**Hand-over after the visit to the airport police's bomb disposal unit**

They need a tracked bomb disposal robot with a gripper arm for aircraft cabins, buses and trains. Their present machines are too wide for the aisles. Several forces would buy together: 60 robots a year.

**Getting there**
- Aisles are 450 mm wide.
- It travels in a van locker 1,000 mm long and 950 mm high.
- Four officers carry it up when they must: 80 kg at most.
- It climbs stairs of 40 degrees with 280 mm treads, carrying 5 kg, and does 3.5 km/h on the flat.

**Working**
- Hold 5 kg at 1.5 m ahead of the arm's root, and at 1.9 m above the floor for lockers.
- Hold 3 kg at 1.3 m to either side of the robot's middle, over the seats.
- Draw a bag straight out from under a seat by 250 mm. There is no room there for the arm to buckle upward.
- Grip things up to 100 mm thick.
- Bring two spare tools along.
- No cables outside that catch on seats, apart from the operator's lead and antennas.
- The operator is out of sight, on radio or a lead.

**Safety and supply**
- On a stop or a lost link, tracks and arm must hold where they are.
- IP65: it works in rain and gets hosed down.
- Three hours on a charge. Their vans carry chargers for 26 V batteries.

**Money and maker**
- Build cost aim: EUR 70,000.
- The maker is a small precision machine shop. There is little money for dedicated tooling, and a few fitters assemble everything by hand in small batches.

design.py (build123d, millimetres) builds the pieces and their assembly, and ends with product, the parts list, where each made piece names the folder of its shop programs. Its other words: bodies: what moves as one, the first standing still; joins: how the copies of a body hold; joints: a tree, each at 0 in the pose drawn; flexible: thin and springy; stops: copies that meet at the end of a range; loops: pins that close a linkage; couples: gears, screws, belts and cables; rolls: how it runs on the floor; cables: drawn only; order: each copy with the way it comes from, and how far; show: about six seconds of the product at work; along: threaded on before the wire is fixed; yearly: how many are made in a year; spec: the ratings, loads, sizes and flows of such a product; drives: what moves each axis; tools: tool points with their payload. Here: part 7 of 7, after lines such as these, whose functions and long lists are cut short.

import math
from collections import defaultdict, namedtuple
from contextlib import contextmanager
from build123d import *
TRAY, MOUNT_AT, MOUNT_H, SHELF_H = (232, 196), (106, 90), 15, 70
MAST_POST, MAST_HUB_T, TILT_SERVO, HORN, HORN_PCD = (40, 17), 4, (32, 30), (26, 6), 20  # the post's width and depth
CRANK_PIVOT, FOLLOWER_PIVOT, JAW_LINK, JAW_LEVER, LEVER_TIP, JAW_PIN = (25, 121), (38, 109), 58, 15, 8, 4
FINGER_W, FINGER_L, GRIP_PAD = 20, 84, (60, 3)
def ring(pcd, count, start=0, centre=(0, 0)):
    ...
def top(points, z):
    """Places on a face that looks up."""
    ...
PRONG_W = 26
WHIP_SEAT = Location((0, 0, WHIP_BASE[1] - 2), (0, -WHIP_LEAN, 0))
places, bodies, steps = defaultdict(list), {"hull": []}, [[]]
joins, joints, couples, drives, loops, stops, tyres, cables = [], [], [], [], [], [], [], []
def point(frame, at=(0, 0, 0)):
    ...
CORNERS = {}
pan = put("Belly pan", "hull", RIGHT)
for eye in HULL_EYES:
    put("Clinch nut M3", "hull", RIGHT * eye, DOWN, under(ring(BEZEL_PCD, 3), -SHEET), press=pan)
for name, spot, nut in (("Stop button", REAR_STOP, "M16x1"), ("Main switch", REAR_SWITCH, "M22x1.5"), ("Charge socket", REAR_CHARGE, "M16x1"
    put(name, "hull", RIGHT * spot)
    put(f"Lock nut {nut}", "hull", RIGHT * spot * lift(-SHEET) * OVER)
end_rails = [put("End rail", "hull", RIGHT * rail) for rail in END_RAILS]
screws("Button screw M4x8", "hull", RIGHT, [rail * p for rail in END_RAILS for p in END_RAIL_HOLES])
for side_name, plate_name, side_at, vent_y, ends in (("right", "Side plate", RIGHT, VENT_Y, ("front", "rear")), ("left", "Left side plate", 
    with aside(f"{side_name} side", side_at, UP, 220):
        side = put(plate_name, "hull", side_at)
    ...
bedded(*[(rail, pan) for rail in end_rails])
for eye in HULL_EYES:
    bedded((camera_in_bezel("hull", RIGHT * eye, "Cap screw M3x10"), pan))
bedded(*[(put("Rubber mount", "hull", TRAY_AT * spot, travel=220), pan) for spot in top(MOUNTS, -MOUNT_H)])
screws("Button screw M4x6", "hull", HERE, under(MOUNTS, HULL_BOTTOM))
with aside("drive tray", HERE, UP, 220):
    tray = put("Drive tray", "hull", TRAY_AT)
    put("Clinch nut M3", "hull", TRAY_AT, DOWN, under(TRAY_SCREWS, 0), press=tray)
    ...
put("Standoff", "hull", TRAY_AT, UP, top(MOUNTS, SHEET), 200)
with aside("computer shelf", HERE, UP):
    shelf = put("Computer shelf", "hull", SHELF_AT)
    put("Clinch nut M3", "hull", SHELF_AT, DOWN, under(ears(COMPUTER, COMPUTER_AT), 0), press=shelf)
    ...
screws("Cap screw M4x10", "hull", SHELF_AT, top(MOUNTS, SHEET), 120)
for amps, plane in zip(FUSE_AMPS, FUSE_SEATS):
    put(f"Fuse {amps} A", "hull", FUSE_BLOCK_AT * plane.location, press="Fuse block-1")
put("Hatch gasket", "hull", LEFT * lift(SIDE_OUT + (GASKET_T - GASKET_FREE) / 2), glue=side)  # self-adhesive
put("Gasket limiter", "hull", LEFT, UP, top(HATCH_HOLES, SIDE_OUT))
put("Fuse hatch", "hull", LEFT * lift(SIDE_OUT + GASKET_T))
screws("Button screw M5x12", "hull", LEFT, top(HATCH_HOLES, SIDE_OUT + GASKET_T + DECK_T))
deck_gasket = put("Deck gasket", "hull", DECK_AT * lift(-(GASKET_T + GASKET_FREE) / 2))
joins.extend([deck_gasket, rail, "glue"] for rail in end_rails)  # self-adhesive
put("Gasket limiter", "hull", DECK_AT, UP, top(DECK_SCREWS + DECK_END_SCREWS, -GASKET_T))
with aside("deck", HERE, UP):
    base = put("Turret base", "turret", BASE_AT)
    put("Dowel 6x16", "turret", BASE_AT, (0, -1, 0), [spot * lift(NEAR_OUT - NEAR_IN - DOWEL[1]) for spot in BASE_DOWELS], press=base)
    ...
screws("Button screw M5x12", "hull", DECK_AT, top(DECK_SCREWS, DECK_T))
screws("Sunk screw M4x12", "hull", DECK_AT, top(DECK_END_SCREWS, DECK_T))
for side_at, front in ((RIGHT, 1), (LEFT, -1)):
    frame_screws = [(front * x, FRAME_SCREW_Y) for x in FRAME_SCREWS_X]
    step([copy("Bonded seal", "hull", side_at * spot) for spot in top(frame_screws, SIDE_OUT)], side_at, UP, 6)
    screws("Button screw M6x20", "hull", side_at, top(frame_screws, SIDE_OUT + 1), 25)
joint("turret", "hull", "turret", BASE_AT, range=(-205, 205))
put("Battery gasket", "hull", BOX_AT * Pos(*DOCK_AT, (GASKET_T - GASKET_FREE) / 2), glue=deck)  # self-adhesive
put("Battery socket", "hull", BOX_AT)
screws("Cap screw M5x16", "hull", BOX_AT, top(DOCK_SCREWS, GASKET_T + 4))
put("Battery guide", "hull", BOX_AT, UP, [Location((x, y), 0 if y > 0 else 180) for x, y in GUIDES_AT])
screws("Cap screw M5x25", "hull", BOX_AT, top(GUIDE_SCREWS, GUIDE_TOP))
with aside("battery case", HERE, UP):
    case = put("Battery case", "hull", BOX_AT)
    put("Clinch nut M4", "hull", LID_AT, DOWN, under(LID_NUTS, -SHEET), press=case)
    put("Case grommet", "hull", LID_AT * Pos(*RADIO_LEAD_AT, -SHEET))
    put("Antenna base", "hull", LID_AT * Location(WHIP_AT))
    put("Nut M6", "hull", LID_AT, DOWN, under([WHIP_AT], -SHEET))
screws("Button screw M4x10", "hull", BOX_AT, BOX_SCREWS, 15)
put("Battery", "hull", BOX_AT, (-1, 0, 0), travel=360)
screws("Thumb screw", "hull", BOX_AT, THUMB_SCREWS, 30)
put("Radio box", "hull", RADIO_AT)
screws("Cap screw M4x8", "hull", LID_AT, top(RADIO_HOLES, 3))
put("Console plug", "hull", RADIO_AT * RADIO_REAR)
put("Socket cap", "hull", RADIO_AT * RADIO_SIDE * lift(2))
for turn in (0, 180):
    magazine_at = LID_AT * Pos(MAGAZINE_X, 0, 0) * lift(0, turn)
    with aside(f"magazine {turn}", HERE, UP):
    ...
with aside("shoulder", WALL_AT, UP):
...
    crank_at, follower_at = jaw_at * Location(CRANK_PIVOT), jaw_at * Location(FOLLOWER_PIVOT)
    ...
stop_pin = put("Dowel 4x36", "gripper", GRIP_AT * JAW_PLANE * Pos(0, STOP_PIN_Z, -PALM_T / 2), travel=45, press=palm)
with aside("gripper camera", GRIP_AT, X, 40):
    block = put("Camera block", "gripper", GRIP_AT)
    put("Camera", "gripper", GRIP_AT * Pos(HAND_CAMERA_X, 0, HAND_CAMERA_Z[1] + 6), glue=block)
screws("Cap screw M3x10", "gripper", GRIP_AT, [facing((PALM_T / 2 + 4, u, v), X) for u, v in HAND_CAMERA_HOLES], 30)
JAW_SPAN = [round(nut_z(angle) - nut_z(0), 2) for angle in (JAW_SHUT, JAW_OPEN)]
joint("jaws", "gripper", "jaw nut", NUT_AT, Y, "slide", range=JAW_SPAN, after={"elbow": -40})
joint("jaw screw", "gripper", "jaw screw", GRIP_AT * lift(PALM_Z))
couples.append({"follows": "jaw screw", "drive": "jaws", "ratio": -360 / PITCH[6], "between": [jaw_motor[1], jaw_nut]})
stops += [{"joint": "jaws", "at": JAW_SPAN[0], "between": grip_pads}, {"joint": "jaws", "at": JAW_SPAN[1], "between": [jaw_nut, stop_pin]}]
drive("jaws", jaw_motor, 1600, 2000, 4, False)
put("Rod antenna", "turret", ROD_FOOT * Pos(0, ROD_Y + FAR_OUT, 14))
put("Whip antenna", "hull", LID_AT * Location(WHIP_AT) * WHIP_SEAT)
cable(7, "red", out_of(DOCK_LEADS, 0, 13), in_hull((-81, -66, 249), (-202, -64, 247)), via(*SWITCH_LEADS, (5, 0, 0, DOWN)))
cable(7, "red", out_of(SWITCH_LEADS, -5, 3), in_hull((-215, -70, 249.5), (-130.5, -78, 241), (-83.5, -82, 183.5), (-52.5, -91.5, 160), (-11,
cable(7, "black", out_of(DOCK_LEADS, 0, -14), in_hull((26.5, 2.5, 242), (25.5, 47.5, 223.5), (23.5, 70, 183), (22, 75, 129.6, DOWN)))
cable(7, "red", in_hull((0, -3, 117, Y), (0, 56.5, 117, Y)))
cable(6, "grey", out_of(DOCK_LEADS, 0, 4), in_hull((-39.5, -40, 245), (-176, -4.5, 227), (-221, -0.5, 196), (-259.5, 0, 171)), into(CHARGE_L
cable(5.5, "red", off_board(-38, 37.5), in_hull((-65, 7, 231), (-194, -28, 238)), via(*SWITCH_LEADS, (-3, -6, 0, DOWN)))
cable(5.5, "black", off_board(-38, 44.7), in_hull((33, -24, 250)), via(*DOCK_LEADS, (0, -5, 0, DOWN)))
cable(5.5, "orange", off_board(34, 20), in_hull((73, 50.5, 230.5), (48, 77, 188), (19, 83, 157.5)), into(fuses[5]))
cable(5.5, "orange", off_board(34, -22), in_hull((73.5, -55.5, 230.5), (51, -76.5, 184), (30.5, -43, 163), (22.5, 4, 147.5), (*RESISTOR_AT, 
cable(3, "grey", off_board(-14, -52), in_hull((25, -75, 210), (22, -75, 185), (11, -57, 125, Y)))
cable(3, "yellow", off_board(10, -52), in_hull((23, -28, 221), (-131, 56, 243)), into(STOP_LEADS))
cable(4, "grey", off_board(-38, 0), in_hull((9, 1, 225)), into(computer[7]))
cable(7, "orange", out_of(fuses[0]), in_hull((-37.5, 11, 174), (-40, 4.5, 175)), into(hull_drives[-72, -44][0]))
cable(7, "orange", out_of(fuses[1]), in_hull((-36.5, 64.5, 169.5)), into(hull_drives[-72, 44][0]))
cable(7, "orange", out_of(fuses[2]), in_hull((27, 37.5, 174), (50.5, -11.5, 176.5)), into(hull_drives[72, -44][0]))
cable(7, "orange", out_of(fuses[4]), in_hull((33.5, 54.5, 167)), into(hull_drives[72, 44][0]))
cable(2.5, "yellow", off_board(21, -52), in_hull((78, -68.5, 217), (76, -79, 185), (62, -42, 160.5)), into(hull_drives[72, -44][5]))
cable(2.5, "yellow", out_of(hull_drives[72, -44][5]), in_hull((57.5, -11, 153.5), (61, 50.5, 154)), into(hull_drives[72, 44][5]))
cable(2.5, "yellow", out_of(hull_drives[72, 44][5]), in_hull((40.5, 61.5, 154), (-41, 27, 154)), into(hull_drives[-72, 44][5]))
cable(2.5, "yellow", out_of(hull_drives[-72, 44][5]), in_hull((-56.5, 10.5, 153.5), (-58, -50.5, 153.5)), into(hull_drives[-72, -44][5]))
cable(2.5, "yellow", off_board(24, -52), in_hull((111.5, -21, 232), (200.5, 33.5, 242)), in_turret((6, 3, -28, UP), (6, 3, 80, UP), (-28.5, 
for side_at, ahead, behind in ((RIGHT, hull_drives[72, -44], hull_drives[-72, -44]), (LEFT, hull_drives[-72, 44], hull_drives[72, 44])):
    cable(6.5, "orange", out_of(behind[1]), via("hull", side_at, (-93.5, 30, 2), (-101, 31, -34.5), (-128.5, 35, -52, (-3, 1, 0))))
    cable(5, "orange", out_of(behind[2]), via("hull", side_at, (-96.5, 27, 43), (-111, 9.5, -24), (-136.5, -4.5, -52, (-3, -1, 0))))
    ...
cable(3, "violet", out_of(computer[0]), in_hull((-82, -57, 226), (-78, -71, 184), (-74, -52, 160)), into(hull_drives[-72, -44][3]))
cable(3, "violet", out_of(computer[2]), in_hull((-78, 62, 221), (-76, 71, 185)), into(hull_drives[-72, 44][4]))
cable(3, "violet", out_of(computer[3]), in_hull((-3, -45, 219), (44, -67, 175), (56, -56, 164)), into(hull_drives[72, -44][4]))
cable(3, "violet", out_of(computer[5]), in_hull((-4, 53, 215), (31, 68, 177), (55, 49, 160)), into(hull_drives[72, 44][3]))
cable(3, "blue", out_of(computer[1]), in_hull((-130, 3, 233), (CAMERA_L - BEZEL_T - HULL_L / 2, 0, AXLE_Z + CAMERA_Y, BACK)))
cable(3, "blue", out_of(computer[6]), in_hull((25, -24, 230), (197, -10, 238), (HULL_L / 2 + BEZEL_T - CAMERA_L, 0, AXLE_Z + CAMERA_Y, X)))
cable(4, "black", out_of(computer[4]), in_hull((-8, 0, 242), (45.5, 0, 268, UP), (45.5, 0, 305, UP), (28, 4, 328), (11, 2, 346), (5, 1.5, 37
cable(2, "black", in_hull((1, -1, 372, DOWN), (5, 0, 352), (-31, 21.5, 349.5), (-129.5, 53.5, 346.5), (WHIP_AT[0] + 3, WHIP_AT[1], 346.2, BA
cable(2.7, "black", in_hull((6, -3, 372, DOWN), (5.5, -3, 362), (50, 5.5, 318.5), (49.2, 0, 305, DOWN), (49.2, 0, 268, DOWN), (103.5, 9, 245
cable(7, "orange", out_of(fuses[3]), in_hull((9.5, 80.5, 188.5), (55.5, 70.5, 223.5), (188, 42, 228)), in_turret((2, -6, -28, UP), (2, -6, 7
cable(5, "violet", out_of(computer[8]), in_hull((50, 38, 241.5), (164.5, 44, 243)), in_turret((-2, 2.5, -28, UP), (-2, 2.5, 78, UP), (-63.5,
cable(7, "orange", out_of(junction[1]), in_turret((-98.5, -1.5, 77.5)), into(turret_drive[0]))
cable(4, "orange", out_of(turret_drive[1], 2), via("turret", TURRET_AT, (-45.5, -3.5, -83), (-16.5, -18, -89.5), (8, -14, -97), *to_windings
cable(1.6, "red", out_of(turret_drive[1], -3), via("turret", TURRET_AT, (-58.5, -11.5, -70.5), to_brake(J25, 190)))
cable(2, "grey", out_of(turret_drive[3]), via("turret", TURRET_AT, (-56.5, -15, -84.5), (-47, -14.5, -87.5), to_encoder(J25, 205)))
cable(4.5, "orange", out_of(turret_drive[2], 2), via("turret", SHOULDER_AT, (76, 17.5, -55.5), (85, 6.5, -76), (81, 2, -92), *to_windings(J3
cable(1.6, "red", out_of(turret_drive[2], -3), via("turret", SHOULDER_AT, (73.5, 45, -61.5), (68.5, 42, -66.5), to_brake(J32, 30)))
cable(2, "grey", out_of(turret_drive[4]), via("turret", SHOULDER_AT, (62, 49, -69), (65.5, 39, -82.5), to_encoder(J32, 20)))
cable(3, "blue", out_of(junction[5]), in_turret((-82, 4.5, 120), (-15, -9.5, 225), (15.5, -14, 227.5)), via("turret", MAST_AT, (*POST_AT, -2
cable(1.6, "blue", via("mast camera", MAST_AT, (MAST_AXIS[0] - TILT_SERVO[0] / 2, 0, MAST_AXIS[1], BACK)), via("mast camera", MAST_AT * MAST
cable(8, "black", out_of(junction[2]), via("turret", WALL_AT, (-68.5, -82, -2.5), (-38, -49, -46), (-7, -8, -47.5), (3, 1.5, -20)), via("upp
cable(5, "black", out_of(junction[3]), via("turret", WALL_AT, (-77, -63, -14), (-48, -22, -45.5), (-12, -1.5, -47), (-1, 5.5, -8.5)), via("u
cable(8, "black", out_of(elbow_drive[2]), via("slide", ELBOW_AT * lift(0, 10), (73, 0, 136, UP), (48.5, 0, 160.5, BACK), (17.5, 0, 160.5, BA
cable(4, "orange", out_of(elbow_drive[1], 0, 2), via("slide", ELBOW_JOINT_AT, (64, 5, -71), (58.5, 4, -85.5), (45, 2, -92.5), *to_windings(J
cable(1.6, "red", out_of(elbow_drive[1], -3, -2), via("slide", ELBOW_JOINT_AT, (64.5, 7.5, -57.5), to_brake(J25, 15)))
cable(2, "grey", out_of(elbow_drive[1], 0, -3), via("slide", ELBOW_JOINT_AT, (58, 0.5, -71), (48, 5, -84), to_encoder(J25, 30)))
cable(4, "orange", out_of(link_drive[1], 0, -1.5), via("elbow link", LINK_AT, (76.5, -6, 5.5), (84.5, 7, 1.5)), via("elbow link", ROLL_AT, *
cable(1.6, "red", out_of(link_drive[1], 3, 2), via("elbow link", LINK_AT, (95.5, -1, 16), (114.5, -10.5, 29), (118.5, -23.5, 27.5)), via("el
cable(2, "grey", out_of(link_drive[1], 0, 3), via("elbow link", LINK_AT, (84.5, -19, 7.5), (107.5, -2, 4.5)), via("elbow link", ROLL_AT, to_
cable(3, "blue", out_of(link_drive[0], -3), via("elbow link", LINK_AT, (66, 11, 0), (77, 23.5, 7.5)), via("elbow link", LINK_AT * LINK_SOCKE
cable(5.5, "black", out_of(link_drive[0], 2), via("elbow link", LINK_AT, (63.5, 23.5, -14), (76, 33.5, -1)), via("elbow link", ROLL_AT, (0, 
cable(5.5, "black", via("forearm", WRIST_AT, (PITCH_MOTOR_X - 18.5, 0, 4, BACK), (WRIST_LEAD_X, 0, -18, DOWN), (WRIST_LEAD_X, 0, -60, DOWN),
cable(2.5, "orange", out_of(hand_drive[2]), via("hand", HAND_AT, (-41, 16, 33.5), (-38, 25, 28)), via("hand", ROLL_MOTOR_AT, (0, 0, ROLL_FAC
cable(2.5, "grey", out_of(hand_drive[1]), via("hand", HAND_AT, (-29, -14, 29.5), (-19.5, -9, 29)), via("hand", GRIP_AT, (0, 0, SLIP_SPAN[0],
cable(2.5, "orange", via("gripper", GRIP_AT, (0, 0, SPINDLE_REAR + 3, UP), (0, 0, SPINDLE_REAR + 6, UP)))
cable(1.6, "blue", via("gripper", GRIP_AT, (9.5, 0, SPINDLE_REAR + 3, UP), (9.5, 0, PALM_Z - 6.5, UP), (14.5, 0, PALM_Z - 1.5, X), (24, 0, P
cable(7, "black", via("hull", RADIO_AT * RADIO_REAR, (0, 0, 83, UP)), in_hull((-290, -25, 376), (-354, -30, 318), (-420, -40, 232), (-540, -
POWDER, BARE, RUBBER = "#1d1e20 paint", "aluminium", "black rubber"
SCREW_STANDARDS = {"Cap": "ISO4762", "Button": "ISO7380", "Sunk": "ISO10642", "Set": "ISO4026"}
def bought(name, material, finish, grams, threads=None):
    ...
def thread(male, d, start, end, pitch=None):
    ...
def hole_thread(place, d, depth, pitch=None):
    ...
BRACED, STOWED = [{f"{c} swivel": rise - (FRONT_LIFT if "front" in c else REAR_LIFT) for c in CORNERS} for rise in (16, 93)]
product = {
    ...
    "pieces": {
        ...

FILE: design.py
        "Tilt horn": bought("sealed hollow-shaft servo actuator 32 mm, 24 V 5 W, 1 N m, with absolute encoder and CAN drive", "aluminium", "aluminium", 8, [hole_thread(p, 3, HORN[1] - 1) for p in top(ring(HORN_PCD, 3), 0)]),

        "Antenna base": bought("sprung antenna base with M6 stud", "steel", "black plastic", 70, [thread(True, 6, (0, 0, 0), (0, 0, -10)), hole_thread(WHIP_SEAT, 5, 10)]),
        "Whip antenna": bought("whip antenna 430 MHz, M5 stud", "steel", "black plastic", 35, [thread(True, 5, (0, 0, 0), (0, 0, -8))]),
        "Rod antenna": bought("ground-independent glass fibre rod antenna 2.3 GHz, coaxial socket in a hollow M8 stud", "plastic", "#d9d6cc plastic", 85, [thread(True, 8, (0, 0, 0), (0, 0, -8))]),
        "Stop button": bought("sealed emergency stop switch IP67, 16 mm, for panels to 6, twist release, 2 NC", "plastic", "#c0281e plastic", 25, [thread(True, 16, (0, 0, 0), (0, 0, -14), 1)]),
        "Main switch": bought("sealed rotary battery isolator switch 32 V 100 A, IP67, 22 mm", "plastic", "black plastic", 60, [thread(True, 22, (0, 0, 0), (0, 0, -12), 1.5)]),
        "Charge socket": bought("sealed panel socket M16, 3 ways, 15 A, with cap", "brass", "nickel", 24, [thread(True, 16, (0, 0, 0), (0, 0, -10), 1)]),
        "Breather vent": bought("screw-in pressure vent M12 x 1.5, IP67", "stainless steel", "stainless steel", 20, [thread(True, 12, (0, 0, 0), (0, 0, -10), 1.5)]),
        "Index plunger": bought("long spring plunger with knob M8x1, thread 26, round-nosed pin 5, travel 3, 35 N", "steel", "black plastic", 20, [thread(True, 8, (0, 0, 0), (0, 0, -PRONG_W), 1)]),
        "Rubber mount": bought("male-female anti-vibration bobbin 15 x 15 M4", "rubber", RUBBER, 7, [thread(False, 4, (0, 0, 0), (0, 0, 5)), thread(True, 4, (0, 0, MOUNT_H), (0, 0, MOUNT_H + 10))]),
        "Standoff": bought("hexagon standoff M4 x 70, tapped both ends", "aluminium", "aluminium", 8, [thread(False, 4, (0, 0, 0), (0, 0, 10)), thread(False, 4, (0, 0, SHELF_H), (0, 0, SHELF_H - 10))]),
        "Board standoff": {"bought": "STANDOFF M3x10"},
        "Clinch nut M3": {"bought": "CLINCH M3"},
        "Clinch nut M4": {"bought": "CLINCH M4"},
        "Case grommet": bought("open cable grommet for a 16 hole, bore 12, 2.3 panel", "rubber", RUBBER, 1.3),
        "Hood grommet": bought("open cable grommet for a 12 hole, bore 8, 1.5 panel", "rubber", RUBBER, 1),
        "Socket cap": bought("screw-in metal dust cap M12", "brass", "nickel", 16, [thread(True, 12, (0, 0, 0), (0, 0, -8), 1)]),
        "Lead gland": {"bought": "GLAND M16"},
        "Lock nut M16x1": bought("hex lock nut M16x1, 19 across flats, 2.5 high", "brass", "nickel", 2.3, [thread(False, 16, (0, 0, 0), (0, 0, 2.5), 1)]),
        "Lock nut M16x1.5": bought("hex lock nut M16x1.5, 19 across flats, 2.8 high", "brass", "nickel", 2.6, [thread(False, 16, (0, 0, 0), (0, 0, 2.8), 1.5)]),
        "Lock nut M22x1.5": bought("hex lock nut M22x1.5, 27 across flats, 4 high", "brass", "nickel", 8, [thread(False, 22, (0, 0, 0), (0, 0, 4), 1.5)]),
        "Nut M6": {"bought": "ISO4032 M6"},
        "Thin nut M10": {"bought": "ISO4035 M10x0.75"},
        "Pivot nut": {"bought": "ISO7040 M10"},
        "Pivot screw": {"bought": "ISO4762 M10x45", "finish": "blackened steel"},
        "Jack screw": {"bought": "ISO4017 M8x60", "finish": "blackened steel"},
        "Pivot washer": {"bought": "ISO7089 M10", "finish": "blackened steel"},
        "Tapping screw": {"bought": "TAPPING 2.9x13"},
        "Dowel 3x10": {"bought": "ISO2338 3x10"},
        "Dowel 4x10": {"bought": "ISO2338 4x10"},
        "Dowel 4x20": {"bought": "ISO2338 4x20"},
        "Dowel 4x36": {"bought": "ISO2338 4x36"},
        "Dowel 6x16": {"bought": "ISO2338 6x16"},
        # All screws are set with a medium thread locker
        **{name: {"bought": f"{SCREW_STANDARDS[name.split()[0]]} {name.split()[2]}", "finish": "blackened steel"} for name in places if " screw M" in name},
    },
    "bodies": bodies,
    "joins": joins,
    "joints": joints,
    "stops": stops,
    "loops": loops,
    "couples": couples,
    "drives": drives,
    "rolls": {"along": [1, 0, 0], "wheels": tyres, "driven_by": "front right drive"},
    "tools": [{"on": "Palm-1", "at": point(GRIP_AT, (0, 0, CRANK_PIVOT[1] + JAW_LINK + FINGER_L - GRIP_PAD[0] / 2)), "payload_kg": 5}],
    "cables": cables,
    "order": steps[0],
    "show": [
        {"move": STOWED, "seconds": 0.8},
        {"move": {"roll": 300, "elbow": -40, **{f"{c} swivel": 12 for c in CORNERS}}, "seconds": 1},
        {"move": {"shoulder": -110, "elbow": -105, "wrist pitch": 40, "jaws": JAW_SPAN[1], "camera tilt": 130, **BRACED}, "seconds": 1.2},
        {"move": {"shoulder": -135, "elbow": -95, "telescope": 160, "wrist pitch": 45, "gripper roll": 90, "camera tilt": 175}, "seconds": 1},
        {"move": {"jaws": 4}, "seconds": 0.5},
        {"move": {"shoulder": -75, "elbow": -70, "telescope": 0, "forearm roll": 60, "turret": 25, "camera tilt": 140}, "seconds": 1},
        {"move": {"roll": 0, "turret": 80, "forearm roll": 0, "gripper roll": 0, "jaws": JAW_SPAN[1]}, "seconds": 1},
    ],
    "spec": {"grams": 80000, "volts": 26, "ip": 65, "run_hours": 3},
}
